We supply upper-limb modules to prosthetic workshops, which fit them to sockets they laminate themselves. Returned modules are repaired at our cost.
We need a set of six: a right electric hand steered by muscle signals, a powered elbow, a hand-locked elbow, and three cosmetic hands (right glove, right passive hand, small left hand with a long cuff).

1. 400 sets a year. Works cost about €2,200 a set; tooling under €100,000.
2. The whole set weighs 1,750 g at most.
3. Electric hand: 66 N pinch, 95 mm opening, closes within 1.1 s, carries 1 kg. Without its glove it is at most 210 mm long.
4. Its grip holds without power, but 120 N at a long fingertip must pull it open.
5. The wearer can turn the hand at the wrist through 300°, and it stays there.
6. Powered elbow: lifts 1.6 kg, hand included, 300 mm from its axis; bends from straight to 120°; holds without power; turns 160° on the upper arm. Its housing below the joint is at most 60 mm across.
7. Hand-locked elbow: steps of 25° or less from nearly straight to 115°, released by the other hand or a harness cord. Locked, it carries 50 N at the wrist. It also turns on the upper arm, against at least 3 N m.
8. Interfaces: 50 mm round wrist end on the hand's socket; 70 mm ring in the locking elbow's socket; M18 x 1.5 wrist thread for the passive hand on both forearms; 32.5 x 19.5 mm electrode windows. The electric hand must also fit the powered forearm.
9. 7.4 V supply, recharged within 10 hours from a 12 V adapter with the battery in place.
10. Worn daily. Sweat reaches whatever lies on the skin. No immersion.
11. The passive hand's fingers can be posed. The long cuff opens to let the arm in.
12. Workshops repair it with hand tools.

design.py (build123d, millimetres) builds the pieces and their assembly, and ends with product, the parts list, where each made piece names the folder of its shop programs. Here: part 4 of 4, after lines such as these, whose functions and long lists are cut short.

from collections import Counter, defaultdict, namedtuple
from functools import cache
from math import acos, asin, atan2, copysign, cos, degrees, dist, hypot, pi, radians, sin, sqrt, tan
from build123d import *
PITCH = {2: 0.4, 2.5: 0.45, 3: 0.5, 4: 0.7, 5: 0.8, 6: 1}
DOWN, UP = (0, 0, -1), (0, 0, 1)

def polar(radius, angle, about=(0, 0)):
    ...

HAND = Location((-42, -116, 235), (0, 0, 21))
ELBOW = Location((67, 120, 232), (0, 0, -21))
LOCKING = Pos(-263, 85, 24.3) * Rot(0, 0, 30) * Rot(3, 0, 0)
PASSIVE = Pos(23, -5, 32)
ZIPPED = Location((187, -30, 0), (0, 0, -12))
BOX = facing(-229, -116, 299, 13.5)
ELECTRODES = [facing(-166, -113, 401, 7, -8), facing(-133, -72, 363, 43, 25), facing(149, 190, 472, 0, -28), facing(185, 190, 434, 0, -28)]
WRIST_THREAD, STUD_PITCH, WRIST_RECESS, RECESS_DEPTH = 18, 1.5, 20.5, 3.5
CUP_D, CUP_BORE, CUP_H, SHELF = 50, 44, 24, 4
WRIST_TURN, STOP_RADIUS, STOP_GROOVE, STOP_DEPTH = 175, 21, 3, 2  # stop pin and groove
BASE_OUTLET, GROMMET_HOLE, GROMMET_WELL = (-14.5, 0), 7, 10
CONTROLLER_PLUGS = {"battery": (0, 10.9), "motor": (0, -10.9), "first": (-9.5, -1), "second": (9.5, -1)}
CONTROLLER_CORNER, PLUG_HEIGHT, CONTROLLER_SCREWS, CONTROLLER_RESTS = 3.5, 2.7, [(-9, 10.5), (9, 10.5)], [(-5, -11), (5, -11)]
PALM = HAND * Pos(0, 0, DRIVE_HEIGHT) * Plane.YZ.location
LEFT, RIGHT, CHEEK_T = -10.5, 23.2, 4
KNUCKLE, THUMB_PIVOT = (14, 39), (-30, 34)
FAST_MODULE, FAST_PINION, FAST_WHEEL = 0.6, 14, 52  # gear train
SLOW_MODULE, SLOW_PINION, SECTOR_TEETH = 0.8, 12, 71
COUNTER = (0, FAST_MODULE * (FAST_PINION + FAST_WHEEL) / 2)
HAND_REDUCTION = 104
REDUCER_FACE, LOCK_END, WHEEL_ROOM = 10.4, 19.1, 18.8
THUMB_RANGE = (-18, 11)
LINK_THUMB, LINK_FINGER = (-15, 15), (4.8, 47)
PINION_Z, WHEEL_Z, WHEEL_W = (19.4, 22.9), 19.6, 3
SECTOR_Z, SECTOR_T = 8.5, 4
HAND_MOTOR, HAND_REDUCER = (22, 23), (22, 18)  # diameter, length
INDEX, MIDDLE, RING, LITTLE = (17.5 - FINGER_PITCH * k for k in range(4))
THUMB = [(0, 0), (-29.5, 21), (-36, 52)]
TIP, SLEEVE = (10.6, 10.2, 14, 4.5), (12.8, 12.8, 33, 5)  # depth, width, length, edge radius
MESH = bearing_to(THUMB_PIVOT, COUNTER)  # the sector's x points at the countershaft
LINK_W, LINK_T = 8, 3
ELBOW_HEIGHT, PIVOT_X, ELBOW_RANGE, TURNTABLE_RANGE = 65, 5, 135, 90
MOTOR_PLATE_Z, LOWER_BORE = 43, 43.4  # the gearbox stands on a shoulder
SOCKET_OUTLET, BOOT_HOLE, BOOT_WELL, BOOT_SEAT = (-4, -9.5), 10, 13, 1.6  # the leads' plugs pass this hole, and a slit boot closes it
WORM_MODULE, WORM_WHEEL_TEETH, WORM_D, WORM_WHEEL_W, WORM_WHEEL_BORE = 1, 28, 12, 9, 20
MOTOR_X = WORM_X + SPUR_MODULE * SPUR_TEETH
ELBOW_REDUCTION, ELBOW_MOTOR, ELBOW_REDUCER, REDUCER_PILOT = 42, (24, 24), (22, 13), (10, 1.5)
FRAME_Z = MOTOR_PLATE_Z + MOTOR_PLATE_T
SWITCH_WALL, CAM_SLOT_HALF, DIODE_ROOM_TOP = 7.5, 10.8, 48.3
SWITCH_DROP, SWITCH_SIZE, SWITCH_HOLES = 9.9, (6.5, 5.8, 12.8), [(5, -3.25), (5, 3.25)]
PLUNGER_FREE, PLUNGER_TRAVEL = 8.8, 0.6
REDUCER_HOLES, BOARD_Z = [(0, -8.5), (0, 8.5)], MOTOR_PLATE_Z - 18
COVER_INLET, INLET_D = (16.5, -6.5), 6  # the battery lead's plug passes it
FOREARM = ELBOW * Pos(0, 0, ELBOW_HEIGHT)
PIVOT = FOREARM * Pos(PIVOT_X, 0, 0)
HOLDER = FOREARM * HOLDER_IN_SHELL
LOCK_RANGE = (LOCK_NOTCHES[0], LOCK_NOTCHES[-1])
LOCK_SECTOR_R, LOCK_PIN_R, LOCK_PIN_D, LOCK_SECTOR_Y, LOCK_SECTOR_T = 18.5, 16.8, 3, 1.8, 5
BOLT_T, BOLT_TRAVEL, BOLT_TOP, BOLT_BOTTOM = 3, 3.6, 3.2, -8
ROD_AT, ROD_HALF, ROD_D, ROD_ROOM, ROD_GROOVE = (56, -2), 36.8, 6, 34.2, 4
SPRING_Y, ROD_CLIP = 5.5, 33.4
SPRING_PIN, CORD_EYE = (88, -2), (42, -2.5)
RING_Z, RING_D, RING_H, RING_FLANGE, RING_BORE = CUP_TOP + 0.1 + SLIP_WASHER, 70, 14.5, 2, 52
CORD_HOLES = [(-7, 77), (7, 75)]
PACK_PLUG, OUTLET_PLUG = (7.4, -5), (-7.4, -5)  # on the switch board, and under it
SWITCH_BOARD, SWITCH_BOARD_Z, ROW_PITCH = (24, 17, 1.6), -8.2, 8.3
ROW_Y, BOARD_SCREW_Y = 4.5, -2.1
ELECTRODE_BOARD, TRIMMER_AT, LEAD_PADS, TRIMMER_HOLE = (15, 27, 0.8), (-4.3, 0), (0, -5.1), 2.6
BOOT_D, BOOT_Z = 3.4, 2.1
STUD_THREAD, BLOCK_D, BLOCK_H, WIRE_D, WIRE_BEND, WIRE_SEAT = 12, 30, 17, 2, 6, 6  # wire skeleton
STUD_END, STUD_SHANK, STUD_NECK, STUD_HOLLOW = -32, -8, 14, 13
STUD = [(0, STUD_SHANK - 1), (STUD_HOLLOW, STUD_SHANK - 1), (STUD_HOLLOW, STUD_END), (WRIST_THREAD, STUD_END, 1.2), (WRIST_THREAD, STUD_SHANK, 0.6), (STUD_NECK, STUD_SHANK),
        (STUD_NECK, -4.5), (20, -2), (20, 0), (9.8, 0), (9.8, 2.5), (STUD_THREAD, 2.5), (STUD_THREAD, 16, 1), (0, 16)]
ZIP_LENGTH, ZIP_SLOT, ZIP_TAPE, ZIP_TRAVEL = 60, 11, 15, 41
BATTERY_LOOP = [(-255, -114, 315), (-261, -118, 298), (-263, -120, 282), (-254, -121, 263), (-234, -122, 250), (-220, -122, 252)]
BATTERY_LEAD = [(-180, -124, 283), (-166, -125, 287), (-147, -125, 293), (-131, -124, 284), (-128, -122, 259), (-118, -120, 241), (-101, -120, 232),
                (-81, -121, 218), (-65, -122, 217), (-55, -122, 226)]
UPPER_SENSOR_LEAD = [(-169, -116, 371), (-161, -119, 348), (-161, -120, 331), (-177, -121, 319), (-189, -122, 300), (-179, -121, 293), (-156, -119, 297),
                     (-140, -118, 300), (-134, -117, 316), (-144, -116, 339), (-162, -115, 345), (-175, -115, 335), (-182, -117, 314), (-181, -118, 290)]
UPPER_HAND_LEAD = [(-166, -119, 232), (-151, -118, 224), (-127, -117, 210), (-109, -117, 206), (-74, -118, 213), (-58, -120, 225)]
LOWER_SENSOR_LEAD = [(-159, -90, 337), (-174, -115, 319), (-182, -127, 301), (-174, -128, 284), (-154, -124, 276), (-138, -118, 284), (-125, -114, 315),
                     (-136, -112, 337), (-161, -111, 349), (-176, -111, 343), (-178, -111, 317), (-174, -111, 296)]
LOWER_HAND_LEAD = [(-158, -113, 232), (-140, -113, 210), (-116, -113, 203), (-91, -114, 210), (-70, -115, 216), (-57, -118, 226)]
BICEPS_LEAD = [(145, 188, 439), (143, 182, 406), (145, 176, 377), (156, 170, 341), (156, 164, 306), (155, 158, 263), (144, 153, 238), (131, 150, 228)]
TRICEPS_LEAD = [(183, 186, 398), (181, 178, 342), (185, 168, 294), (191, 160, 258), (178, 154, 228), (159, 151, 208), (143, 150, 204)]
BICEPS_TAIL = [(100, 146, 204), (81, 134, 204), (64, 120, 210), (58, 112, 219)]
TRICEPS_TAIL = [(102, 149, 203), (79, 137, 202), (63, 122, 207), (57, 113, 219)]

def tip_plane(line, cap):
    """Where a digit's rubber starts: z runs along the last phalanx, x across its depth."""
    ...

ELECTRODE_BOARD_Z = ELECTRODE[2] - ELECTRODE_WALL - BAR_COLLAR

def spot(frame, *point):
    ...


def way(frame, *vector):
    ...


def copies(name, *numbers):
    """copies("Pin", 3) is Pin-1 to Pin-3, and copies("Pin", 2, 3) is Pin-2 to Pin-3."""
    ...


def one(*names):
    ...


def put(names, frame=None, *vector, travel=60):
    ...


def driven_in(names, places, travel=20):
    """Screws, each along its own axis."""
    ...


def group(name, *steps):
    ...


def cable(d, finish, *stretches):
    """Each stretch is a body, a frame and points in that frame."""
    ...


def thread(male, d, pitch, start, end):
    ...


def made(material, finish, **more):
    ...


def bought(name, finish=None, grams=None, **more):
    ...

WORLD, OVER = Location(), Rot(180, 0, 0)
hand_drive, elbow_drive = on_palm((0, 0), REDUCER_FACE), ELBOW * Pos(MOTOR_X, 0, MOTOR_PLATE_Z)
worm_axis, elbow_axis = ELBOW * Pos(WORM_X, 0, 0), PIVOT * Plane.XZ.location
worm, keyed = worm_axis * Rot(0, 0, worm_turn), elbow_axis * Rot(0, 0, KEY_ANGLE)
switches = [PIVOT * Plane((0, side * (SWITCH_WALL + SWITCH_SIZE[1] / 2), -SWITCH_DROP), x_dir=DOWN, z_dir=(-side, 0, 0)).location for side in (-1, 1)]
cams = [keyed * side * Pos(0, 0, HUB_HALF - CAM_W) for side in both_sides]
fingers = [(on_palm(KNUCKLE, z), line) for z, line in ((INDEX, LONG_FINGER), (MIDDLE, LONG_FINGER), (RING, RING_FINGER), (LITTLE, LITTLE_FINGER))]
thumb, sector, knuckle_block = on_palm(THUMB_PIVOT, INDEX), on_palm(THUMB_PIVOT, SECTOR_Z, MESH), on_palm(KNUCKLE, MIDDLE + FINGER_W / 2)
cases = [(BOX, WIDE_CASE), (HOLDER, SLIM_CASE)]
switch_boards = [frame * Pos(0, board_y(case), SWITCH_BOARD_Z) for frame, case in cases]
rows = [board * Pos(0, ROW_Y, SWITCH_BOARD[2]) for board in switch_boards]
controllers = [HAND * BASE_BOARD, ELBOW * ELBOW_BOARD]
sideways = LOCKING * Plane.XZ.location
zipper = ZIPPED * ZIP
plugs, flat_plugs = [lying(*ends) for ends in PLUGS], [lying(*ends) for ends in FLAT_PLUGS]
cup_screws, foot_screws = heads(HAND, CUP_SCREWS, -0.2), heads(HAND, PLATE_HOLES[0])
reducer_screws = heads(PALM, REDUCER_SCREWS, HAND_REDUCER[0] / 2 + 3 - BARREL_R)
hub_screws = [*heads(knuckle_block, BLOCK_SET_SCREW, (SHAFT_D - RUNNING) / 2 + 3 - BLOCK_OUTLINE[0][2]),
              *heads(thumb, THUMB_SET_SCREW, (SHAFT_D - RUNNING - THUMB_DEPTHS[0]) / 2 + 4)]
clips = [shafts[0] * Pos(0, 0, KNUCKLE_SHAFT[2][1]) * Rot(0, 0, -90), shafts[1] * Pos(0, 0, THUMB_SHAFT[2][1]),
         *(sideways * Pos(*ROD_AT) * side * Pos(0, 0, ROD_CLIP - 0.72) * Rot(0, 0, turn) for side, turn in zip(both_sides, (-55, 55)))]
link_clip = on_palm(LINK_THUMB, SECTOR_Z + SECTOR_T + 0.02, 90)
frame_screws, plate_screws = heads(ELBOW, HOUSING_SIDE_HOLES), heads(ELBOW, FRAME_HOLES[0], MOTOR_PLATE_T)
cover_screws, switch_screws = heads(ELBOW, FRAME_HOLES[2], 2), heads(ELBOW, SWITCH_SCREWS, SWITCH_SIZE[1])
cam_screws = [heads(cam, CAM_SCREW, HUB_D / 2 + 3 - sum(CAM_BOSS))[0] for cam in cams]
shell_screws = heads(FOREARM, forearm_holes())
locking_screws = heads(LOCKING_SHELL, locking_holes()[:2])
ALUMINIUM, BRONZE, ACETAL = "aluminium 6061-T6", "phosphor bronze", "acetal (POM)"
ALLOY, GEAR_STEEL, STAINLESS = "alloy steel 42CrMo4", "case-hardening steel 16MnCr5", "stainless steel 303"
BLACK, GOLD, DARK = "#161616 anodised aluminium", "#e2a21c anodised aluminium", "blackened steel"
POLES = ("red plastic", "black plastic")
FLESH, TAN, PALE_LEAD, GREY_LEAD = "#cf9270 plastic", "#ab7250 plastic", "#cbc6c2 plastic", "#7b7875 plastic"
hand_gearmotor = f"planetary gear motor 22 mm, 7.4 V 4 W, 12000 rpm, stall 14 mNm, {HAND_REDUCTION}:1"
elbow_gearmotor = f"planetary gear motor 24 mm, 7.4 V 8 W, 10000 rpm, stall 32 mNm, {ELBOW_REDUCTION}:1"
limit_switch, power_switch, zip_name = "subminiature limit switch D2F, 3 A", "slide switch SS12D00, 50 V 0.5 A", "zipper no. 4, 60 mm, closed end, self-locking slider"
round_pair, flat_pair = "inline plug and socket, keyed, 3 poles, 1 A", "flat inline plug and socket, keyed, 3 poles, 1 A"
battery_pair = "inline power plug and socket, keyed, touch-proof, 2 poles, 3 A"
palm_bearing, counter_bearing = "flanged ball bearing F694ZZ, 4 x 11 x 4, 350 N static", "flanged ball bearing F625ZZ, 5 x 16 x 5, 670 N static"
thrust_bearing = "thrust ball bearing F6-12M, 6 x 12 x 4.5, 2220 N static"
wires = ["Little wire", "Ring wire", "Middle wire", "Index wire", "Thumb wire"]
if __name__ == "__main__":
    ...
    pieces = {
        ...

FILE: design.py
        "Battery box": made("ABS", FLESH), "Box lid": made("ABS", FLESH), "Battery holder": made("ABS", FLESH), "Holder lid": made("ABS", FLESH),
        "Battery pad": made("foam", "dark grey foam"),
        "Switch board": made("FR4", "green plastic"), "Electrode case": made("ABS", FLESH), "Electrode back": made("ABS", FLESH),
        "Electrode board": made("FR4", "green plastic"),
        "Contact bar": made("stainless steel 316", "stainless steel"),
        "Glove": made("silicone", "#c98b60 plastic"), "Passive skin": made("silicone", "#e0a682 plastic"), "Foam core": made("foam", "#e8d9b0 plastic"),
        "Wrist block": made(ALUMINIUM, "aluminium", threads=[thread(False, STUD_THREAD, STUD_PITCH, (0, 0, 0), (0, 0, BLOCK_H))]),
        **{wire: made("stainless steel 304", "stainless steel") for wire in wires},
        "Wrist stud": made(STAINLESS, "stainless steel", threads=[thread(True, STUD_THREAD, STUD_PITCH, (0, 0, STUD[-3][1]), (0, 0, STUD[-2][1])),
                                                                  thread(True, WRIST_THREAD, STUD_PITCH, (0, 0, STUD_END), (0, 0, STUD_SHANK))]),
        "Zipped skin": made("silicone", "#996a4e plastic"), "Finger filler": made("foam", "#e8d9b0 plastic")}
    pieces = {name: {"folder": name.lower().replace(" ", "_"), **piece} for name, piece in pieces.items()} | {
        "Pressure washer": bought("ISO7089 M12"), "Wrist nut": bought("ISO4035 M12x1"), "Disc washer": bought("ISO7089 M6"),
        "Disc spring": bought("disc spring DIN 2093, 23 x 12.2 x 1, free height 1.6", DARK, 2.3, material="spring steel"),
        "Ring spring": bought("disc spring DIN 2093, 12 x 6.2 x 0.5, free height 0.85", DARK, 0.3, material="spring steel"),
        "Stop pin": bought("grooved pin DIN 1473 2 x 5", "steel", 0.1, material="steel C45"), "Cheek dowel": bought("ISO2338 2x6"),
        "Lock pin": bought("hardened dowel pin ISO 8734 3 x 10", "steel", 0.6, material="bearing steel 100Cr6"), "Short dowel": bought("ISO2338 3x6"),
        "Stop dowel": bought("hardened dowel pin ISO 8734 3 x 10", "steel", 0.6, material="bearing steel 100Cr6"), "Plate dowel": bought("ISO2338 2x6"),
        "Link dowel": bought("hardened dowel pin ISO 8734 4 x 8", "steel", 0.8, material="bearing steel 100Cr6"),
        "Worm pin": bought("spring pin ISO 8752 1.5 x 10", DARK, 0.1, material="spring steel"),
        "Clip": bought("DIN6799 4"), "Link clip": bought("DIN6799 3.2"),
        "Wave spring": bought("nested wave spring 43.5 x 37, 3 turns, free height 2.5, 650 N at 1.7", "stainless steel", 4.7, material="stainless spring steel 301"),
        "Roller spring": bought("compression spring 0.2 x 2 x 4, 0.5 N/mm", "stainless steel", 0.01, material="stainless spring steel 301"),
        "Safety ring": bought("tolerance ring 20 x 21 x 4, slips at 0.8 N m", "stainless steel", 0.3, material="stainless spring steel 301"),
        "Clutch ring": bought("tolerance ring 18 x 20 x 8, slips at 11 N m", "stainless steel", 1.2, material="stainless spring steel 301"),
        # from a gear cutter, as only a worm-wheel hobber sinks the throat
        "Worm wheel": bought("throated worm wheel, aluminium bronze CuAl10Fe5Ni5, module 1, 28 teeth, right hand, 9 wide, bore 20", "bronze", 23),
        "Board screw": bought("TAPPING 2.2x6"), "Switch screw": bought("ISO7045 M2x8"),
        "Cup screw": bought("ISO4026 M3x5", DARK), "Set screw": bought("ISO4026 M3x3", DARK), "Hub screw": bought("ISO4026 M3x4", DARK),
        "Sunk screw": bought("ISO10642 M3x8", "stainless steel"), "Reducer screw": bought("ISO10642 M2.5x6"), "Cheek screw": bought("ISO7380 M2.5x10", DARK),
        "Tie screw": bought("ISO4762 M4x60", DARK),
        "Shaft screw": bought("ISO7045 M3x6", "stainless steel"), "Frame screw": bought("ISO7380 M2.5x5", "stainless steel"),
        "Plate screw": bought("ISO7380 M2.5x6"), "Controller screw": bought("ISO7045 M2x5"),
        "Cover screw": bought("ISO7380 M2.5x6", "stainless steel"), "Shell screw": bought("ISO7380 M3x6", "stainless steel"),
        "Friction screw": bought("ISO7380 M6x16", "stainless steel"),
        "Axle screw": bought("ISO7045 M5x10", "stainless steel"),
        "Palm bearing outer": bought(palm_bearing, "steel", 1.4), "Palm bearing inner": bought(palm_bearing, "steel", 0.5),
        "Counter bearing outer": bought(counter_bearing, "steel", 4.1), "Counter bearing inner": bought(counter_bearing, "steel", 1.2),
        "Thrust bearing seat": bought(thrust_bearing, "steel", 1.3), "Thrust bearing runner": bought(thrust_bearing, "steel", 0.7),
        "Spring anchor": bought("grooved pin with neck DIN 1469 C 3 x 10", "steel", 0.4, material="steel C45"),
        "Lock roller": bought("bearing roller 3 x 4, 60 HRC", "steel", 0.2, material="bearing steel 100Cr6"),
        "Key": bought("parallel key DIN 6885 A 3 x 3 x 22", "steel", 1.5, material="steel C45"),
        "Hand motor": bought(hand_gearmotor, "steel", 28), "Hand rotor": bought(hand_gearmotor, "copper", 12),
        "Hand reducer": bought(hand_gearmotor, "steel", 22), "Hand reducer output": bought(hand_gearmotor, "steel", 12),
        "Elbow motor": bought(elbow_gearmotor, "steel", 36), "Elbow rotor": bought(elbow_gearmotor, "copper", 16),
        "Elbow reducer output": bought(elbow_gearmotor, "steel", 9),
        "Elbow reducer": bought(elbow_gearmotor, "steel", 18, threads=[thread(False, 2.5, PITCH[2.5], (*at, 0), (*at, -4)) for at in REDUCER_HOLES]),
        "Limit switch": bought(limit_switch, "black plastic", 0.5, material="PBT-GF30"), "Limit plunger": bought(limit_switch, "white plastic", 0.1),
        "Limit diode": bought("Schottky diode 40 V 2 A, DO-41", "black plastic", 0.3),
        "Battery": bought("lithium polymer pack 2S, 7.4 V 750 mAh, with protection board, thermistor and keyed plug", "#2d5fb0 plastic", 32),
        "Power switch": bought(power_switch, "black plastic", 0.6), "Power knob": bought(power_switch, "black plastic", 0.1),
        "Lamp": bought("LED 3 mm on a spacer, green, 2 V 5 mA", "#9aa59a plastic", 0.2),
        "Charging socket": bought("DC socket 2.5 x 0.7 upright, 12 V 1 A", "black plastic", 0.4),
        "Grommet": bought("slit rubber grommet for a 7 mm hole", "black rubber", 0.2, material="rubber"),
        "Elbow boot": bought("slit cable boot for a 10 mm hole", "white plastic", 0.5, material="TPE"),
        "Trimmer plug": bought("silicone sealing plug for a 2.6 mm hole", "#cf9270 plastic", 0.03, material="silicone"),
        "Battery plug": bought(battery_pair, "#e2dcd8 plastic", 0.8), "Battery socket": bought(battery_pair, "#e2dcd8 plastic", 0.9),
        "Electrode boot": bought("cable boot for a 2 mm lead", "#3a3634 plastic", 0.1, material="TPE"),
        "Inline plug": bought(round_pair, "#e2dcd8 plastic", 0.8), "Inline socket": bought(round_pair, "#e2dcd8 plastic", 0.9),
        "Flat plug": bought(flat_pair, "white plastic", 0.3), "Flat socket": bought(flat_pair, "white plastic", 0.4),
        "Zipper tape": bought(zip_name, "black fabric", 0.5, material="fabric"), "Zipper chain": bought(zip_name, "#a8703f paint", 1.8, material="brass C260"),
        "Zipper slider": bought(zip_name, "#c99a62 paint", 1.6, material="zinc")}

    def hinge(name, on, frame, point, axis, **more):
        return {"name": name, "type": "hinge", "on": on, "moves": more.pop("moves", name), "at": spot(frame, *point), "axis": way(frame, *axis), **more}

    def slide(name, on, frame, point, axis, limits, **more):
        return hinge(name, on, frame, point, axis, range=list(limits), **more) | {"type": "slide"}

    def electrode_steps(k):
        place = ELECTRODES[k - 1]
        return [put(f"Electrode case-{k}"), put(f"Electrode board-{k}", place, *DOWN), put(copies("Contact bar", 3 * k - 2, 3 * k), place, *UP),
                put(f"Electrode boot-{k}", place, *DOWN), put(f"Electrode back-{k}", place, *DOWN), put(f"Trimmer plug-{k}", place, *DOWN)]

    def battery_steps(k, lid):
        place = cases[k - 1][0]
        return [put(f"@switch board {k}", place, *UP), put(f"Board screw-{k}", place, *UP), put(f"Battery-{k}", place, *UP), put(f"Battery pad-{k}", place, *UP),
                put(f"{lid}-1", place, *UP)]

    def switch_board(k):
        place = cases[k - 1][0]
        return group(f"switch board {k}", put(f"Switch board-{k}"), put([f"Power switch-{k}", f"Power knob-{k}"], place, *UP),
                     put([f"Lamp-{k}", f"Charging socket-{k}"], place, *UP))

    def bearing(where, k):
        return [f"{where} bearing outer-{k}", f"{where} bearing inner-{k}"]

    def thrust(k):
        return [f"Thrust bearing seat-{k}", f"Thrust bearing runner-{k}"]

    def electrode_end(k):
        return ("socket", ELECTRODES[k], (*LEAD_PADS, ELECTRODE_BOARD_Z - ELECTRODE_BOARD[2] - 0.6), (0, -12.5, BOOT_Z), (0, -17, BOOT_Z), (0, -21, BOOT_Z))

    def plugged(k, name, aside=0):
        """At the plug's mouth, which faces the nearest edge."""
        x, y = CONTROLLER_PLUGS[name]
        return (("socket", "upper arm")[k], controllers[k], (x + copysign(3, x), y, PLUG_HEIGHT) if x else (aside, y + copysign(3, y), PLUG_HEIGHT))

    def round_the_post(k, tier):
        """From its plug under the board, a wire takes half a turn round the board's post, which relieves it."""
        return (("socket", "forearm")[k], switch_boards[k], (OUTLET_PLUG[0] + 3, OUTLET_PLUG[1] + tier, -1.1),
                *((*polar(3.3, a, (0, BOARD_SCREW_Y)), tier - 4.5) for a in (255, 285, 320, 360, 405)))

    def into_hand(dx, dy, *rest):
        return ("socket", HAND, *[(BASE_OUTLET[0] + dx, BASE_OUTLET[1] + dy, z) for z in (-3, 2.5)], *rest)

    def into_elbow(dx, y):
        x0, y0 = SOCKET_OUTLET
        return [("socket", ELBOW, (x0 + dx, y0, -9), (x0 + dx, y0, -3), (x0 + dx, y0 - 0.3, 1)),
                ("upper arm", ELBOW, (x0 + 4 + dx, y0 - 2.5 - dx, 4.6), (6, -13.5 - dx, 9), (12.5, -11 - dx, 11.5), (14.5, -4 - dx, 11), (16.5, y * 0.4, 12),
                 (17, y, 16), (13.5, y * 1.55, 21.5))]

    def from_switch(side, end):
        """From a limit switch's front or rear terminal, down past the motor plate."""
        y, z = SWITCH_WALL + SWITCH_SIZE[1] / 2, FRAME_Z + 1.3
        rear = [(PIVOT_X - 5.1, side * (y + 0.9), z), (PIVOT_X - 2, side * (y + 1.8), z), (PIVOT_X + 6, side * (y + 1.8), z), (14, side * (y + 0.8), z - 1)]
        return rear if end == "rear" else [(PIVOT_X + 5.7, side * y, z), (13.6, side * (y - 0.8), z - 0.8)]

    hand_ratio = SECTOR_TEETH / SLOW_PINION * FAST_WHEEL / FAST_PINION * HAND_REDUCTION
    elbow_ratio = WORM_WHEEL_TEETH * ELBOW_REDUCTION
    hand_motor_end, elbow_motor_end = REDUCER_FACE - HAND_REDUCER[1] - HAND_MOTOR[1], MOTOR_PLATE_Z - ELBOW_REDUCER[1] - ELBOW_MOTOR[1]
    thumb_tip = spot(thumb, *THUMB[-1], 0)

    product = {
        "name": "Myoelectric prosthetic hand set",
        "yearly": 400,
        "pieces": pieces,
        "stands": False,
        "part_of": "upper-limb prosthesis, whose laminated sockets hold each module",
        # Each module sits in or on the wearer's socket; gloves are only stretched on, and plugs hang on their leads
        "mounted": [*one("Wrist cup", "Socket plate", "Lamination ring", "Battery box", "Glove", "Wrist stud", "Zipped skin"), *copies("Electrode case", 4),
                    "Battery socket-1", *copies("Inline socket", 2), *copies("Flat socket", 2)],
        "bodies": {
            "socket": [],
            "palm": [*one("Wrist plate", "Wrist washer", "Pressure washer", "Disc spring", "Wrist nut", "Stop pin", "Drive housing", "Left cheek",
                          "Right cheek", "Motor cap", "Hand motor", "Hand reducer",
                          "Lock ring", "Safety ring", "Lock cover", "Counter bearing outer"), "Wrist washer-2", *copies("Sunk screw", 4), *copies("Set screw", 2),
                     *copies("Cheek dowel", 4), *copies("Cheek screw", 4), *copies("Pivot bush", 4), *copies("Palm bearing outer", 2)],
            "thumb": [*one("Thumb", "Thumb sleeve", "Sector", "Thumb spacer", "Thumb shaft", "Link pin", "Link clip"), *copies("Sunk screw", 5, 6), "Shaft screw-2",
                      "Clip-2", "Hub screw-1"],
            "fingers": [*one("Ring finger", "Little finger", "Knuckle block", "Tie screw", "Knuckle shaft", "Knuckle spacer", "Shaft screw", "Clip"),
                        "Link dowel-1", "Set screw-3",
                        *copies("Long finger", 2), *copies("Finger tip", 4), *copies("Tie spacer", 2), *copies("Knuckle collar", 2)],
            "link": one("Link"),
            "countershaft": one("Countershaft", "Counter wheel", "Palm bearing inner", "Counter bearing inner"),
            "pinion": [*one("Drive pinion", "Lock cam", "Lock driver", "Hand reducer output"), *copies("Lock roller", 4), *copies("Roller spring", 2),
                       "Palm bearing inner-2"],
            "hand rotor": one("Hand rotor"),
            "upper arm": [*one("Elbow housing", "Collar", "Gear frame", "Motor plate", "Elbow motor", "Elbow reducer", "Head cover", "Turntable washer",
                               "Turntable shim", "Wave spring"), "Controller-2", *copies("Frame screw", 4), *copies("Switch screw", 4),
                          *(copy for name in ("Stop dowel", "Plate dowel", "Plate screw", "Reducer screw", "Controller screw", "Worm bush", "Thrust bearing seat",
                                              "Elbow bush", "Limit switch", "Limit diode", "Cover screw") for copy in copies(name, 2))],
            "forearm": [*one("Worm wheel", "Clutch ring", "Wheel hub", "Elbow shaft", "Key", "Forearm shell", "Wrist ring", "Battery holder", "Holder lid"),
                        *copies("Shell screw", 10), *copies("Sunk screw", 11, 12), *copies("Set screw", 4, 5), "Board screw-2",
                        *(copy for name in ("Limit cam", "Strap", "Pivot cap") for copy in copies(name, 2)),
                        *(f"{name}-2" for name in ("Battery", "Battery pad", "Switch board", "Power switch", "Lamp", "Charging socket"))],
            "worm": [*one("Worm", "Worm shaft", "Worm pin"), *copies("Thrust bearing runner", 2)],
            "motor gear": one("Elbow reducer output", "Spur gear"),
            "elbow rotor": one("Elbow rotor"),
            "straight limit": ["Limit plunger-1"], "bent limit": ["Limit plunger-2"], "hand power": ["Power knob-1"], "elbow power": ["Power knob-2"],
            "cup": [*one("Clamp disc", "Disc washer", "Ring spring", "Friction screw", "Turntable", "Elbow cup"), *copies("Lock sector", 2),
                    *copies("Ring washer", 2), *copies("Ring spring", 2, 3), *copies("Sunk screw", 7, 10), "Short dowel-1"],
            "locking forearm": [*one("Axle", "Guide rod", "Lock spring", "Locking shell", "Wrist plug"), *copies("Axle screw", 2), *copies("Clip", 3, 4)],
            "bolt": [*one("Lock bolt", "Lock knob", "Spring anchor"), "Lock pin-1"],
            "zip": one("Zipper slider")},
        "joins": [
            ["Stop pin-1", "Wrist plate-1", "press"], ["Link pin-1", "Sector-1", "press"], ["Link dowel-1", "Knuckle block-1", "press"],
            # thread locker, medium; all other screws in metal get it too, but those that pass through ABS have a dry nylon patch
            ["Wrist nut-1", "Wrist plate-1", "glue"], ["Friction screw-1", "Turntable-1", "glue"], ["Collar-1", "Elbow housing-1", "glue"],
            ["Lock ring-1", "Safety ring-1", "press"], ["Safety ring-1", "Drive housing-1", "press"],
            ["Worm wheel-1", "Clutch ring-1", "press"], ["Clutch ring-1", "Wheel hub-1", "press"],
            *([pin, "Drive housing-1", "press"] for pin in copies("Cheek dowel", 4)),
            *([bush, f"{side} cheek-1", "press"] for bush, side in zip(copies("Pivot bush", 4), ("Left", "Left", "Right", "Right"))),
            ["Palm bearing outer-1", "Left cheek-1", "glue"], ["Palm bearing outer-2", "Right cheek-1", "glue"], ["Counter bearing outer-1", "Right cheek-1", "glue"],
            ["Palm bearing inner-1", "Countershaft-1", "press"], ["Counter bearing inner-1", "Countershaft-1", "press"], ["Palm bearing inner-2", "Drive pinion-1", "glue"],
            *([tip, finger, "glue"] for tip, finger in zip(copies("Finger tip", 4), [*copies("Long finger", 2), *one("Ring finger", "Little finger")])),
            ["Thumb sleeve-1", "Thumb-1", "glue"],
            ["Counter wheel-1", "Countershaft-1", "glue"], ["Spur gear-1", "Elbow reducer output-1", "glue"], ["Worm pin-1", "Worm shaft-1", "press"],
            *([copy, "Gear frame-1", "press"] for name in ("Plate dowel", "Worm bush") for copy in copies(name, 2)),
            ["Short dowel-1", "Turntable-1", "press"], *([pin, "Lock bolt-1", "press"] for pin in ("Lock pin-1", "Spring anchor-1")),
            *([f"Limit diode-{k}", f"Limit switch-{k}", "solder"] for k in (1, 2)),
            *([f"{name}-{k}", f"Switch board-{k}", "solder"] for name in ("Power switch", "Lamp", "Charging socket") for k in (1, 2)),
            *([f"Battery pad-{k}", f"Battery-{k}", "glue"] for k in (1, 2)),
            ["Box lid-1", "Battery box-1", "snap"], ["Holder lid-1", "Battery holder-1", "snap"], ["Battery holder-1", "Forearm shell-1", "glue"],
            ["Lock knob-1", "Lock bolt-1", "glue"], ["Wrist plug-1", "Locking shell-1", "glue"],
            *([f"Electrode back-{k}", f"Electrode case-{k}", "glue"] for k in range(1, 5)),  # all round the rim and the boot, against sweat
            *([f"Trimmer plug-{k}", f"Electrode back-{k}", "press"] for k in range(1, 5)),
            *([f"Contact bar-{k + 1}", f"Electrode case-{k // 3 + 1}", "glue"] for k in range(12)),
            *([f"Contact bar-{k + 1}", f"Electrode board-{k // 3 + 1}", "glue"] for k in range(12)),  # conductive epoxy, on the board's pads
            *([f"{wire}-1", "Wrist block-1", "glue"] for wire in wires), ["Foam core-1", "Wrist block-1", "overmould"],
            ["Zipper tape-1", "Zipped skin-1", "sew"]],  # and bonded with silicone adhesive
        "joints": [
            hinge("wrist", "socket", HAND, (0, 0, CUP_H), UP, moves="palm", range=[-WRIST_TURN, WRIST_TURN], holds_by=["Wrist washer-2", "Wrist cup-1"]),
            hinge("thumb", "palm", PALM, (*THUMB_PIVOT, INDEX), UP, range=list(THUMB_RANGE)),
            hinge("fingers", "palm", PALM, (*KNUCKLE, MIDDLE), UP),
            hinge("link", "thumb", PALM, (*LINK_THUMB, SECTOR_Z - LINK_T / 2), UP),
            hinge("countershaft", "palm", PALM, (*COUNTER, SECTOR_Z), UP),
            hinge("pinion", "palm", PALM, (0, 0, WHEEL_Z), UP),
            hinge("hand rotor", "palm", PALM, (0, 0, LEFT), UP),
            hinge("upper arm", "socket", ELBOW, (0, 0, 2), UP, range=[-TURNTABLE_RANGE, TURNTABLE_RANGE], holds_by=["Turntable washer-1", "Socket plate-1"]),
            hinge("elbow", "upper arm", PIVOT, (0, 0, 0), (0, 1, 0), moves="forearm", range=[0, ELBOW_RANGE]),
            hinge("worm", "upper arm", worm_axis, (0, 0, ELBOW_HEIGHT), UP),
            hinge("motor gear", "upper arm", elbow_drive, (0, 0, 0), UP),
            hinge("elbow rotor", "upper arm", elbow_drive, (0, 0, -20), UP),
            slide("straight limit", "upper arm", switches[0], (0, 0, 0), (1, 0, 0), (-PLUNGER_TRAVEL, 0.25)),
            slide("bent limit", "upper arm", switches[1], (0, 0, 0), (1, 0, 0), (0, PLUNGER_TRAVEL + 0.25)),
            *(slide(name, on, rows[k - 1], (0, 0, 3), (-1, 0, 0), (0, 2.6), holds_by=[f"Power knob-{k}", f"Power switch-{k}"])
              for k, name, on in ((1, "hand power", "socket"), (2, "elbow power", "forearm"))),
            hinge("turntable", "socket", LOCKING, (0, 0, RING_Z), UP, moves="cup", holds_by=["Ring washer-2", "Lamination ring-1"]),
            hinge("locking elbow", "cup", LOCKING, (0, 0, 0), (0, -1, 0), moves="locking forearm", range=list(LOCK_RANGE), after={"bolt": BOLT_TRAVEL},
                  holds_by=["Lock pin-1", "Lock sector-1"], lifted=True),
            slide("bolt", "locking forearm", LOCKING, (ROD_AT[0], 0, 0), (1, 0, 0), (0, BOLT_TRAVEL)),
            slide("zip", "socket", zipper, (0, -1, 50), DOWN, (0, ZIP_TRAVEL), holds_by=["Zipper slider-1", "Zipper chain-1"])],
        "stops": [{"joint": "thumb", "at": THUMB_RANGE[1], "between": ["Tie spacer-1", "Left cheek-1"]},
                  *({"joint": "wrist", "at": side * WRIST_TURN, "between": ["Stop pin-1", "Wrist cup-1"]} for side in (-1, 1)),
                  *({"joint": "upper arm", "at": side * TURNTABLE_RANGE, "between": ["Elbow housing-1", "Socket plate-1"]} for side in (-1, 1)),
                  *({"joint": "locking elbow", "at": at, "between": ["Lock pin-1", "Lock sector-1"]} for at in LOCK_RANGE),
                  *({"joint": "bolt", "at": at, "between": ["Lock bolt-1", "Axle-1"]} for at in (0, BOLT_TRAVEL))],
        "loops": [{"between": ["link", "fingers"], "at": spot(PALM, *LINK_FINGER, SECTOR_Z - LINK_T / 2), "axis": way(PALM, *UP)}],
        "couples": [
            {"follows": "countershaft", "drive": "thumb", "ratio": -SECTOR_TEETH / SLOW_PINION, "between": ["Countershaft-1", "Sector-1"]},
            {"follows": "pinion", "drive": "countershaft", "ratio": -FAST_WHEEL / FAST_PINION, "between": ["Drive pinion-1", "Counter wheel-1"]},
            {"follows": "hand rotor", "drive": "pinion", "ratio": HAND_REDUCTION, "between": ["Hand rotor-1", "Hand reducer output-1"], "unit": True},
            {"follows": "worm", "drive": "elbow", "ratio": -WORM_WHEEL_TEETH, "between": ["Worm-1", "Worm wheel-1"]},
            {"follows": "motor gear", "drive": "worm", "ratio": -1, "between": ["Spur gear-1", "Worm shaft-1"]},
            {"follows": "elbow rotor", "drive": "motor gear", "ratio": ELBOW_REDUCTION, "between": ["Elbow rotor-1", "Elbow reducer output-1"], "unit": True}],
        "followers": [{"joint": joint, "between": [f"Limit plunger-{k}", f"Limit cam-{k}"], "toward": -1}
                      for k, joint in ((1, "straight limit"), (2, "bent limit"))],
        "springs": [{"copy": "Lock spring-1", "from": ["locking forearm", spot(sideways, ROD_AT[0] + ROD_D / 2, ROD_AT[1], SPRING_Y)],
                     "to": ["bolt", spot(sideways, SPRING_PIN[0] - LOCK_PIN_D / 2, SPRING_PIN[1], SPRING_Y)]}],
        # Motor torque x ratio x efficiency. Hand: 4 mNm rated, 10.9 at the current limit, 62%. Elbow: 14 mNm rated, 21 at the current limit, 33% with its worm.
        "drives": [{"joint": "thumb", "by": ["Hand motor-1", "Hand rotor-1"], "rated": round(0.004 * hand_ratio * 0.62, 1),
                    "peak": round(0.0109 * hand_ratio * 0.62, 1), "speed": round(12000 * 6 / hand_ratio), "brake": True},
                   {"joint": "elbow", "by": ["Elbow motor-1", "Elbow rotor-1"], "rated": round(0.014 * elbow_ratio * 0.33, 1),
                    "peak": round(0.021 * elbow_ratio * 0.33, 1), "speed": round(10000 * 6 / elbow_ratio), "brake": True}],
        # The elbow lifts a gloved hand of 0.6 kg and 1 kg in it, 300 mm from its axis.
        "tools": [{"on": "Thumb sleeve-1", "at": thumb_tip, "payload_kg": 1}, {"on": "Wrist ring-1", "at": spot(FOREARM, 0, 0, 300), "payload_kg": 1.6}],
        # Rails. Hand: Battery-1, 7.4 V 750 mAh, through the fuse and the switch's MOSFET on Switch board-1, red and black pair and pale lead to Controller-1 J1, 1.9 A peak.
        #   Elbow: Battery-2 through Switch board-2 and a loop in the crook to Controller-2 J1, 3 A peak. Each controller makes 5 V, 20 mA, for its two electrodes.
        #   Charging: 9 to 12 V at the socket, through a diode and the switch board's charger, 8.4 V, up to 0.25 A, which reads the pack's thermistor. It switches the arm off.
        # Hand motor: H-bridge with gate drivers, dead time and current limit on Controller-1 J2, pair through the wrist spigot, with a loop that lets the base come out.
        # Elbow motor: the same on Controller-2, through both limit switches and their diodes.
        # Electrodes 1 and 2 (open, close): Controller-1 J3, J4. Electrodes 3 and 4 (bend, straighten): Controller-2 J3, J4. Their leads have three cores: 5 V, signal, ground.
        # The power switch cuts each drive; there are no encoders.
        "cables": [
            *(cable(1.1, finish, round_the_post(0, dx), ("socket", BOX, (dx + 1, 30, -13.3), (dx - 2, 36, -13.5), (-10, 40 + dx, -13), (-20 - dx, 37, -12),
                    (-23.5 - dx, 24, -8)),
                    ("socket", Pos(-dx, 0, -dx * 0.7), *BATTERY_LOOP), ("socket", plugs[0], (dx, 0, 0)))
              for dx, finish in zip((0.6, -0.6), POLES)),
            cable(2, PALE_LEAD, ("socket", plugs[0], (0, 0, 33)), ("socket", WORLD, *BATTERY_LEAD), into_hand(-1.2, 0, (-16.2, 0, 6)), plugged(0, "battery")),
            cable(2, PALE_LEAD, electrode_end(0), ("socket", WORLD, *UPPER_SENSOR_LEAD), ("socket", plugs[1], (0, 0, 0))),
            cable(2, PALE_LEAD, ("socket", plugs[1], (0, 0, 33)), ("socket", WORLD, *UPPER_HAND_LEAD),
                  into_hand(0.5, -1.05, (-15.5, -4, 7.5), (-11, -14, 9), (-2, -17.5, 8)), plugged(0, "first")),
            cable(2, PALE_LEAD, electrode_end(1), ("socket", WORLD, *LOWER_SENSOR_LEAD), ("socket", plugs[2], (0, 0, 0))),
            cable(2, PALE_LEAD, ("socket", plugs[2], (0, 0, 33)), ("socket", WORLD, *LOWER_HAND_LEAD),
                  into_hand(0.5, 1.05, (-15.5, 4, 7.5), (-11, 14, 9), (-2, 17.5, 8)), plugged(0, "second")),
            *(cable(1, finish, plugged(0, "motor", y), ("socket", HAND, (18.3, 2.5, 8 + y), *((*polar(17, a), 13 + y) for a in (45, 80, 115, 150, 185)),
                                                             (-12, -7, 11.5 + y), (-8, -3 + y, 8.6), (-2.5, y, 8.5)),
                    ("palm", HAND, (0, y, 13), (0, y, 25), (-3, y, 29.5), (-9, y, 30.3), (-15, y, 31.9), (-22, y, 32.1), (hand_motor_end + 1.5, y, 32.1),
                     (hand_motor_end - 0.8, y * 2, 33.5), (hand_motor_end - 0.8, y * 4, 36)))
              for y, finish in zip((0.6, -0.6), POLES)),
            *(cable(0.9, finish, (body, board, (x - 6, -SWITCH_BOARD[1] / 2 - 0.6, 4.4), (x - 2, -8.4, 3.8), (x, PACK_PLUG[1] - 1.8, 2.6)))
              for body, board in zip(("socket", "forearm"), switch_boards)
              for x, finish in zip((PACK_PLUG[0] - 1.2, PACK_PLUG[0] + 1.2, PACK_PLUG[0]), (*POLES, "yellow plastic"))),
            cable(1.8, GREY_LEAD, electrode_end(2), ("socket", WORLD, *BICEPS_LEAD), ("socket", flat_plugs[0], (0, 0, 0))),
            cable(1.8, GREY_LEAD, electrode_end(3), ("socket", WORLD, *TRICEPS_LEAD), ("socket", flat_plugs[1], (0, 0, 0))),
            cable(1.8, GREY_LEAD, ("socket", flat_plugs[0], (0, 0, 18)), ("socket", WORLD, *BICEPS_TAIL), *into_elbow(0.95, -10), plugged(1, "first")),
            cable(1.8, GREY_LEAD, ("socket", flat_plugs[1], (0, 0, 18)), ("socket", WORLD, *TRICEPS_TAIL), *into_elbow(-0.95, 10), plugged(1, "second")),
            *(cable(1.1, "white plastic", round_the_post(1, y), ("forearm", HOLDER, (y + 1, 33, -13.3), (y, 39, -13.5)),
                    ("forearm", FOREARM, *((x, -y, z) for x, z in ((-2, 65), (-10, 72), (-17, 68), (-17, 56), (-8, 50), (3, 51), (11, 45)))),  # slack for the bent elbow
                    ("upper arm", FOREARM * Pos(0, -y, 0), (16, -4.5, 32), (*COVER_INLET, 20), (18.5, -6.7, 9), (19.6, -6.5, -6), (19.6, -6, -19), (16.5, -2, -23.5)),
                    plugged(1, "battery", -y))
              for y in (0.6, -0.6)),
            cable(1.1, POLES[0], plugged(1, "motor", -0.6), ("upper arm", ELBOW, (15, -2, 9.5), (19, -4, 15), (18.5, -7, 34), (15, -9, 42), *from_switch(-1, "front")[::-1])),
            cable(1.1, POLES[0], ("upper arm", ELBOW, *from_switch(-1, "rear"), (14.3, -7, 42.5), (14.3, 7, 42.5), *from_switch(1, "rear")[::-1])),
            cable(1.1, POLES[0], ("upper arm", ELBOW, *from_switch(1, "front"), (15, 10, 41), (12, 15.5, 32), (7, 15, 20), (6.5, 11.5, 9), (6, 6, elbow_motor_end - 1),
                                  (MOTOR_X + 8, 2.5, elbow_motor_end - 0.8))),
            cable(1.1, POLES[1], plugged(1, "motor", 0.6), ("upper arm", ELBOW, (12, 0, 8), (9, -2, 5.4), (MOTOR_X + 8, -2.5, elbow_motor_end - 0.8))),
            # the harness hooks into this loop, whose two ends draw the bolt forward through the holes in the shell
            cable(1.4, "#d8d4d0 plastic", ("bolt", LOCKING, (CORD_EYE[0], -2.4, CORD_EYE[1])),
                  ("locking forearm", LOCKING, (71, -7, 32), (CORD_HOLES[1][1], -7, 38.5), (CORD_HOLES[1][1], -7, 43.5), (69, -11, 47), (56, -17, 41),
                   (46, -19, 27), (42, -8, 19),
                   (41, 6, 22), (42, 13, 34), (45, 14, 45), (58, 12, 54), (72, 9, 49), (CORD_HOLES[0][1], 7, 43.5), (CORD_HOLES[0][1], 7, 38.5), (73, 7, 32)),
                  ("bolt", LOCKING, (CORD_EYE[0], 2.4, CORD_EYE[1])))],
        "order": [
            group("left cheek", put("Left cheek-1"), put(copies("Pivot bush", 2), PALM, *UP), put(bearing("Palm", 1), PALM, *UP)),
            group("right cheek", put("Right cheek-1"), put(copies("Pivot bush", 3, 4), PALM, *DOWN), put(bearing("Palm", 2), PALM, *DOWN),
                  put(bearing("Counter", 1), PALM, *DOWN)),
            group("thumb", put("Thumb-1"), put("Thumb sleeve-1", thumb * tip_plane(THUMB, SLEEVE).location, *UP), put("Sector-1", PALM, *DOWN),
                  put(copies("Sunk screw", 5, 6), PALM, *DOWN),
                  put("Link-1", PALM, *DOWN), put("Link pin-1", PALM, *DOWN), put("Link clip-1", link_clip, -1, 0, 0)),
            group("fingers", put("Little finger-1"),
                  *(put(name, PALM, *UP, travel=80)
                    for name in ("Tie spacer-2", "Ring finger-1", "Tie spacer-1", "Long finger-2", "Knuckle block-1", "Long finger-1", "Tie screw-1")),
                  *(put(tip, place * tip_plane(line, TIP).location, *UP) for tip, (place, line) in zip(copies("Finger tip", 4), fingers))),
            group("wrist base", put("Wrist base-1"), put("Grommet-1", HAND, *DOWN), put("Controller-1", HAND, *UP),
                  put(copies("Controller screw", 3, 4), HAND, *UP)),
            group("hand", put("Drive housing-1"), *(put(name, PALM, *DOWN) for name in one("Lock cover", "Safety ring", "Lock ring")), put("Drive pinion-1", PALM, *UP),
                  *(put(names, PALM, *DOWN) for names in ("Lock cam-1", copies("Lock roller", 4), copies("Roller spring", 2), "Lock driver-1")),
                  put(one("Hand motor", "Hand rotor", "Hand reducer", "Hand reducer output"), PALM, *DOWN),
                  *driven_in(copies("Set screw", 2), reducer_screws), put(copies("Cheek dowel", 2), PALM, *DOWN),
                  put(copies("Cheek dowel", 3, 4), PALM, *UP),
                  put("@left cheek", PALM, *DOWN), put("Motor cap-1", PALM, *DOWN), put(copies("Cheek screw", 2), PALM, *DOWN),
                  put("Countershaft-1", PALM, *UP), put("Counter wheel-1", PALM, *UP),
                  put("@right cheek", PALM, *UP), put(copies("Cheek screw", 3, 4), PALM, *UP),
                  put("@thumb", PALM, *polar(-1, MESH), 0, travel=80), put("Thumb spacer-1", PALM, -1, 0, 0), put("Thumb shaft-1", PALM, *UP, travel=70),
                  put("Shaft screw-2", PALM, *UP),
                  put("Clip-2", clips[1], -1, 0, 0), *driven_in(["Hub screw-1"], hub_screws[1:]),
                  put("@fingers", PALM, *polar(1, 82), 0), put("Knuckle spacer-1", PALM, 1, 0, 0), put(copies("Knuckle collar", 2), PALM, 1, 0, 0),
                  put("Knuckle shaft-1", PALM, *DOWN, travel=90),
                  put("Shaft screw-1", PALM, *DOWN), put("Clip-1", clips[0], -1, 0, 0), *driven_in(["Set screw-3"], hub_screws),
                  put("Link dowel-1", PALM, *DOWN, travel=70),
                  *(put(names, HAND, *DOWN) for names in ("Wrist plate-1", copies("Sunk screw", 4), "Stop pin-1", "Wrist washer-1", "Wrist cup-1",
                                                          "Wrist washer-2", "Pressure washer-1", "Disc spring-1", "Wrist nut-1", "@wrist base")),
                  *driven_in(copies("Cup screw", 4), cup_screws)),
            put("@hand"),
            group("gearmotor", put("Motor plate-1"), put(one("Elbow motor", "Elbow rotor", "Elbow reducer", "Elbow reducer output"), ELBOW, *DOWN),
                  put(copies("Reducer screw", 2), ELBOW, *UP), put("Spur gear-1", ELBOW, *UP)),
            group("wheel", put("Wheel hub-1"), put("Clutch ring-1", elbow_axis, *UP), put("Worm wheel-1", elbow_axis, *UP),
                  *(put(name, cam, *UP) for name, cam in zip(copies("Limit cam", 2), cams)), *driven_in(copies("Set screw", 4, 5), cam_screws)),
            *(group(f"limit {k}", put([f"Limit switch-{k}", f"Limit plunger-{k}"]), put(f"Limit diode-{k}", switches[k - 1], 0, 1, 0)) for k in (1, 2)),
            # every lead is plugged into the controller here, on the bench, and goes into the housing with it
            group("gearbox", put("Gear frame-1"), put("Worm bush-1", ELBOW, *DOWN), put("Worm bush-2", ELBOW, *UP), put(copies("Plate dowel", 2), ELBOW, *DOWN),
                  put("@limit 1", ELBOW, *DOWN), put("@limit 2", ELBOW, *DOWN), *driven_in(copies("Switch screw", 4), switch_screws),
                  put("@wheel", elbow_axis, *polar(1, 60), 0), *(put(names, ELBOW, -1, 0, 0) for names in (thrust(1), thrust(2), "Worm-1")),
                  put("Worm shaft-1", ELBOW, *DOWN), put("Worm pin-1", ELBOW, -1, 0, 0), put("@gearmotor", ELBOW, *DOWN), put(copies("Plate screw", 2), ELBOW, *DOWN),
                  put("Controller-2", ELBOW, 1, 0, 0), put(copies("Controller screw", 2), ELBOW, 1, 0, 0)),
            group("shaft", put("Elbow shaft-1"), put("Key-1", keyed, 1, 0, 0)),
            group("socket plate", put("Socket plate-1"), put("Elbow boot-1", ELBOW, *DOWN)),
            switch_board(2),
            group("elbow", put("Elbow housing-1"), put("@gearbox", ELBOW, *UP, travel=90), put("@shaft", ELBOW, 0, -1, 0, travel=70),
                  *(put(name, ELBOW, 0, side, 0) for k, side in ((1, -1), (2, 1)) for name in (f"Elbow bush-{k}", f"Stop dowel-{k}")),
                  *driven_in(copies("Frame screw", 4), frame_screws),
                  put("Head cover-1", ELBOW, *UP), put(copies("Cover screw", 2), ELBOW, *UP),
                  *(put(name, ELBOW, 0, side, 0) for k, side in ((1, -1), (2, 1)) for name in (f"Strap-{k}", f"Pivot cap-{k}", f"Sunk screw-{k + 10}")),
                  *(put(name, ELBOW, *DOWN) for name in ("Wave spring-1", "Turntable shim-1", "@socket plate", "Turntable washer-1", "Collar-1")),
                  put("Forearm shell-1", ELBOW, *UP, travel=90), put("Wrist ring-1", ELBOW, *UP), *driven_in(copies("Shell screw", 10), shell_screws),
                  put("Battery holder-1", HOLDER, *UP), *battery_steps(2, "Holder lid")),
            put("@elbow", WORLD, *UP),
            group("turntable", put("Turntable-1"), put(copies("Lock sector", 2), LOCKING, *DOWN),
                  *(put(names, LOCKING, *UP) for names in (copies("Sunk screw", 7, 10), "Short dowel-1", "Ring washer-1", "Lamination ring-1", "Ring washer-2",
                                                           "Clamp disc-1", "Disc washer-1", "Ring spring-2", "Ring spring-3", "Ring spring-1", "Friction screw-1"))),
            group("bolt", put("Lock bolt-1"), put("Lock pin-1", LOCKING, 0, 1, 0), put("Spring anchor-1", LOCKING, 0, -1, 0)),
            group("locking shell", put("Locking shell-1"), put("Wrist plug-1", LOCKING, -1, 0, 0, travel=220)),
            group("locking elbow", put("Elbow cup-1"), put("@turntable", LOCKING, *UP, travel=70), put("@bolt", LOCKING, 1, 0, 0),
                  put("Axle-1", LOCKING, 0, -1, 0, travel=80),
                  put("@locking shell", LOCKING, 1, 0, 0, travel=140), *driven_in(copies("Axle screw", 2), locking_screws),
                  put("Guide rod-1", LOCKING, 0, -1, 0, travel=80), *(put(f"Clip-{k}", clips[k - 1], -1, 0, 0) for k in (3, 4)),
                  # the spring is hooked over the rod, and swung down onto its anchor
                  put("Lock spring-1", LOCKING, *UP) | {"turn": {"at": spot(sideways, *ROD_AT), "axis": way(sideways, *UP), "angle": 90}},
                  put("Lock knob-1", LOCKING, *UP)),
            put("@locking elbow", WORLD, *UP),
            switch_board(1), group("battery box", put("Battery box-1"), *battery_steps(1, "Box lid")), put("@battery box", WORLD, *UP),
            *(step for k in range(1, 5) for step in (group(f"electrode {k}", *electrode_steps(k)), put(f"@electrode {k}", WORLD, 0, 1, 0))),
            *(put([f"{kind} plug-{k}", f"{kind} socket-{k}"], WORLD, 0, side, 0)
              for kind, k, side in (("Battery", 1, -1), ("Inline", 1, -1), ("Inline", 2, 1), ("Flat", 1, -1), ("Flat", 2, -1))),
            put("Glove-1", WORLD, *UP),
            group("passive hand", put("Wrist block-1"), *(put(f"{wire}-1", PASSIVE, *UP, travel=8) for wire in wires),
                  {"put": ["Foam core-1"], "in_place": "poured"},
                  put("Passive skin-1", PASSIVE, *UP, travel=180), put("Wrist stud-1", PASSIVE, *DOWN)),
            put("@passive hand", WORLD, 0, -1, 0),
            group("zipped hand", put("Zipped skin-1"), put("Finger filler-1", ZIPPED, *DOWN, travel=220),
                  put(one("Zipper tape", "Zipper chain", "Zipper slider"), zipper, *DOWN, travel=70)),
            put("@zipped hand", WORLD, 0, -1, 0)],
        "show": [{"move": {"thumb": THUMB_RANGE[1], "bolt": BOLT_TRAVEL}, "seconds": 0.6},
                 {"move": {"thumb": THUMB_RANGE[0], "elbow": 60, "wrist": 55, "locking elbow": LOCK_RANGE[1]}, "seconds": 1.3},
                 {"move": {"thumb": THUMB_RANGE[1], "elbow": ELBOW_RANGE, "turntable": -25}, "seconds": 1.3},
                 {"move": {"thumb": THUMB_RANGE[0], "elbow": 70, "upper arm": 30, "wrist": -40, "locking elbow": 0}, "seconds": 1.4},
                 {"move": {"thumb": 0, "elbow": 0, "upper arm": 0, "wrist": 0, "turntable": 0}, "seconds": 1.3},
                 {"move": {"bolt": 0}, "seconds": 0.3}],
        "spec": {"grams": 1750,
                 "volts": 7.4,
                 "mates": [[copy, "M18x1.5"] for copy in one("Wrist stud", "Wrist ring", "Wrist plug")],
                 "loads": [{"joint": "thumb", "newton_metres": 4}, {"joint": "fingers", "newton_metres": 5.7},
                           {"on": "Wrist plug-1", "newtons": 50, "way": list(DOWN)}]}}  # a grip of 66 N; 5 kg on the locked forearm
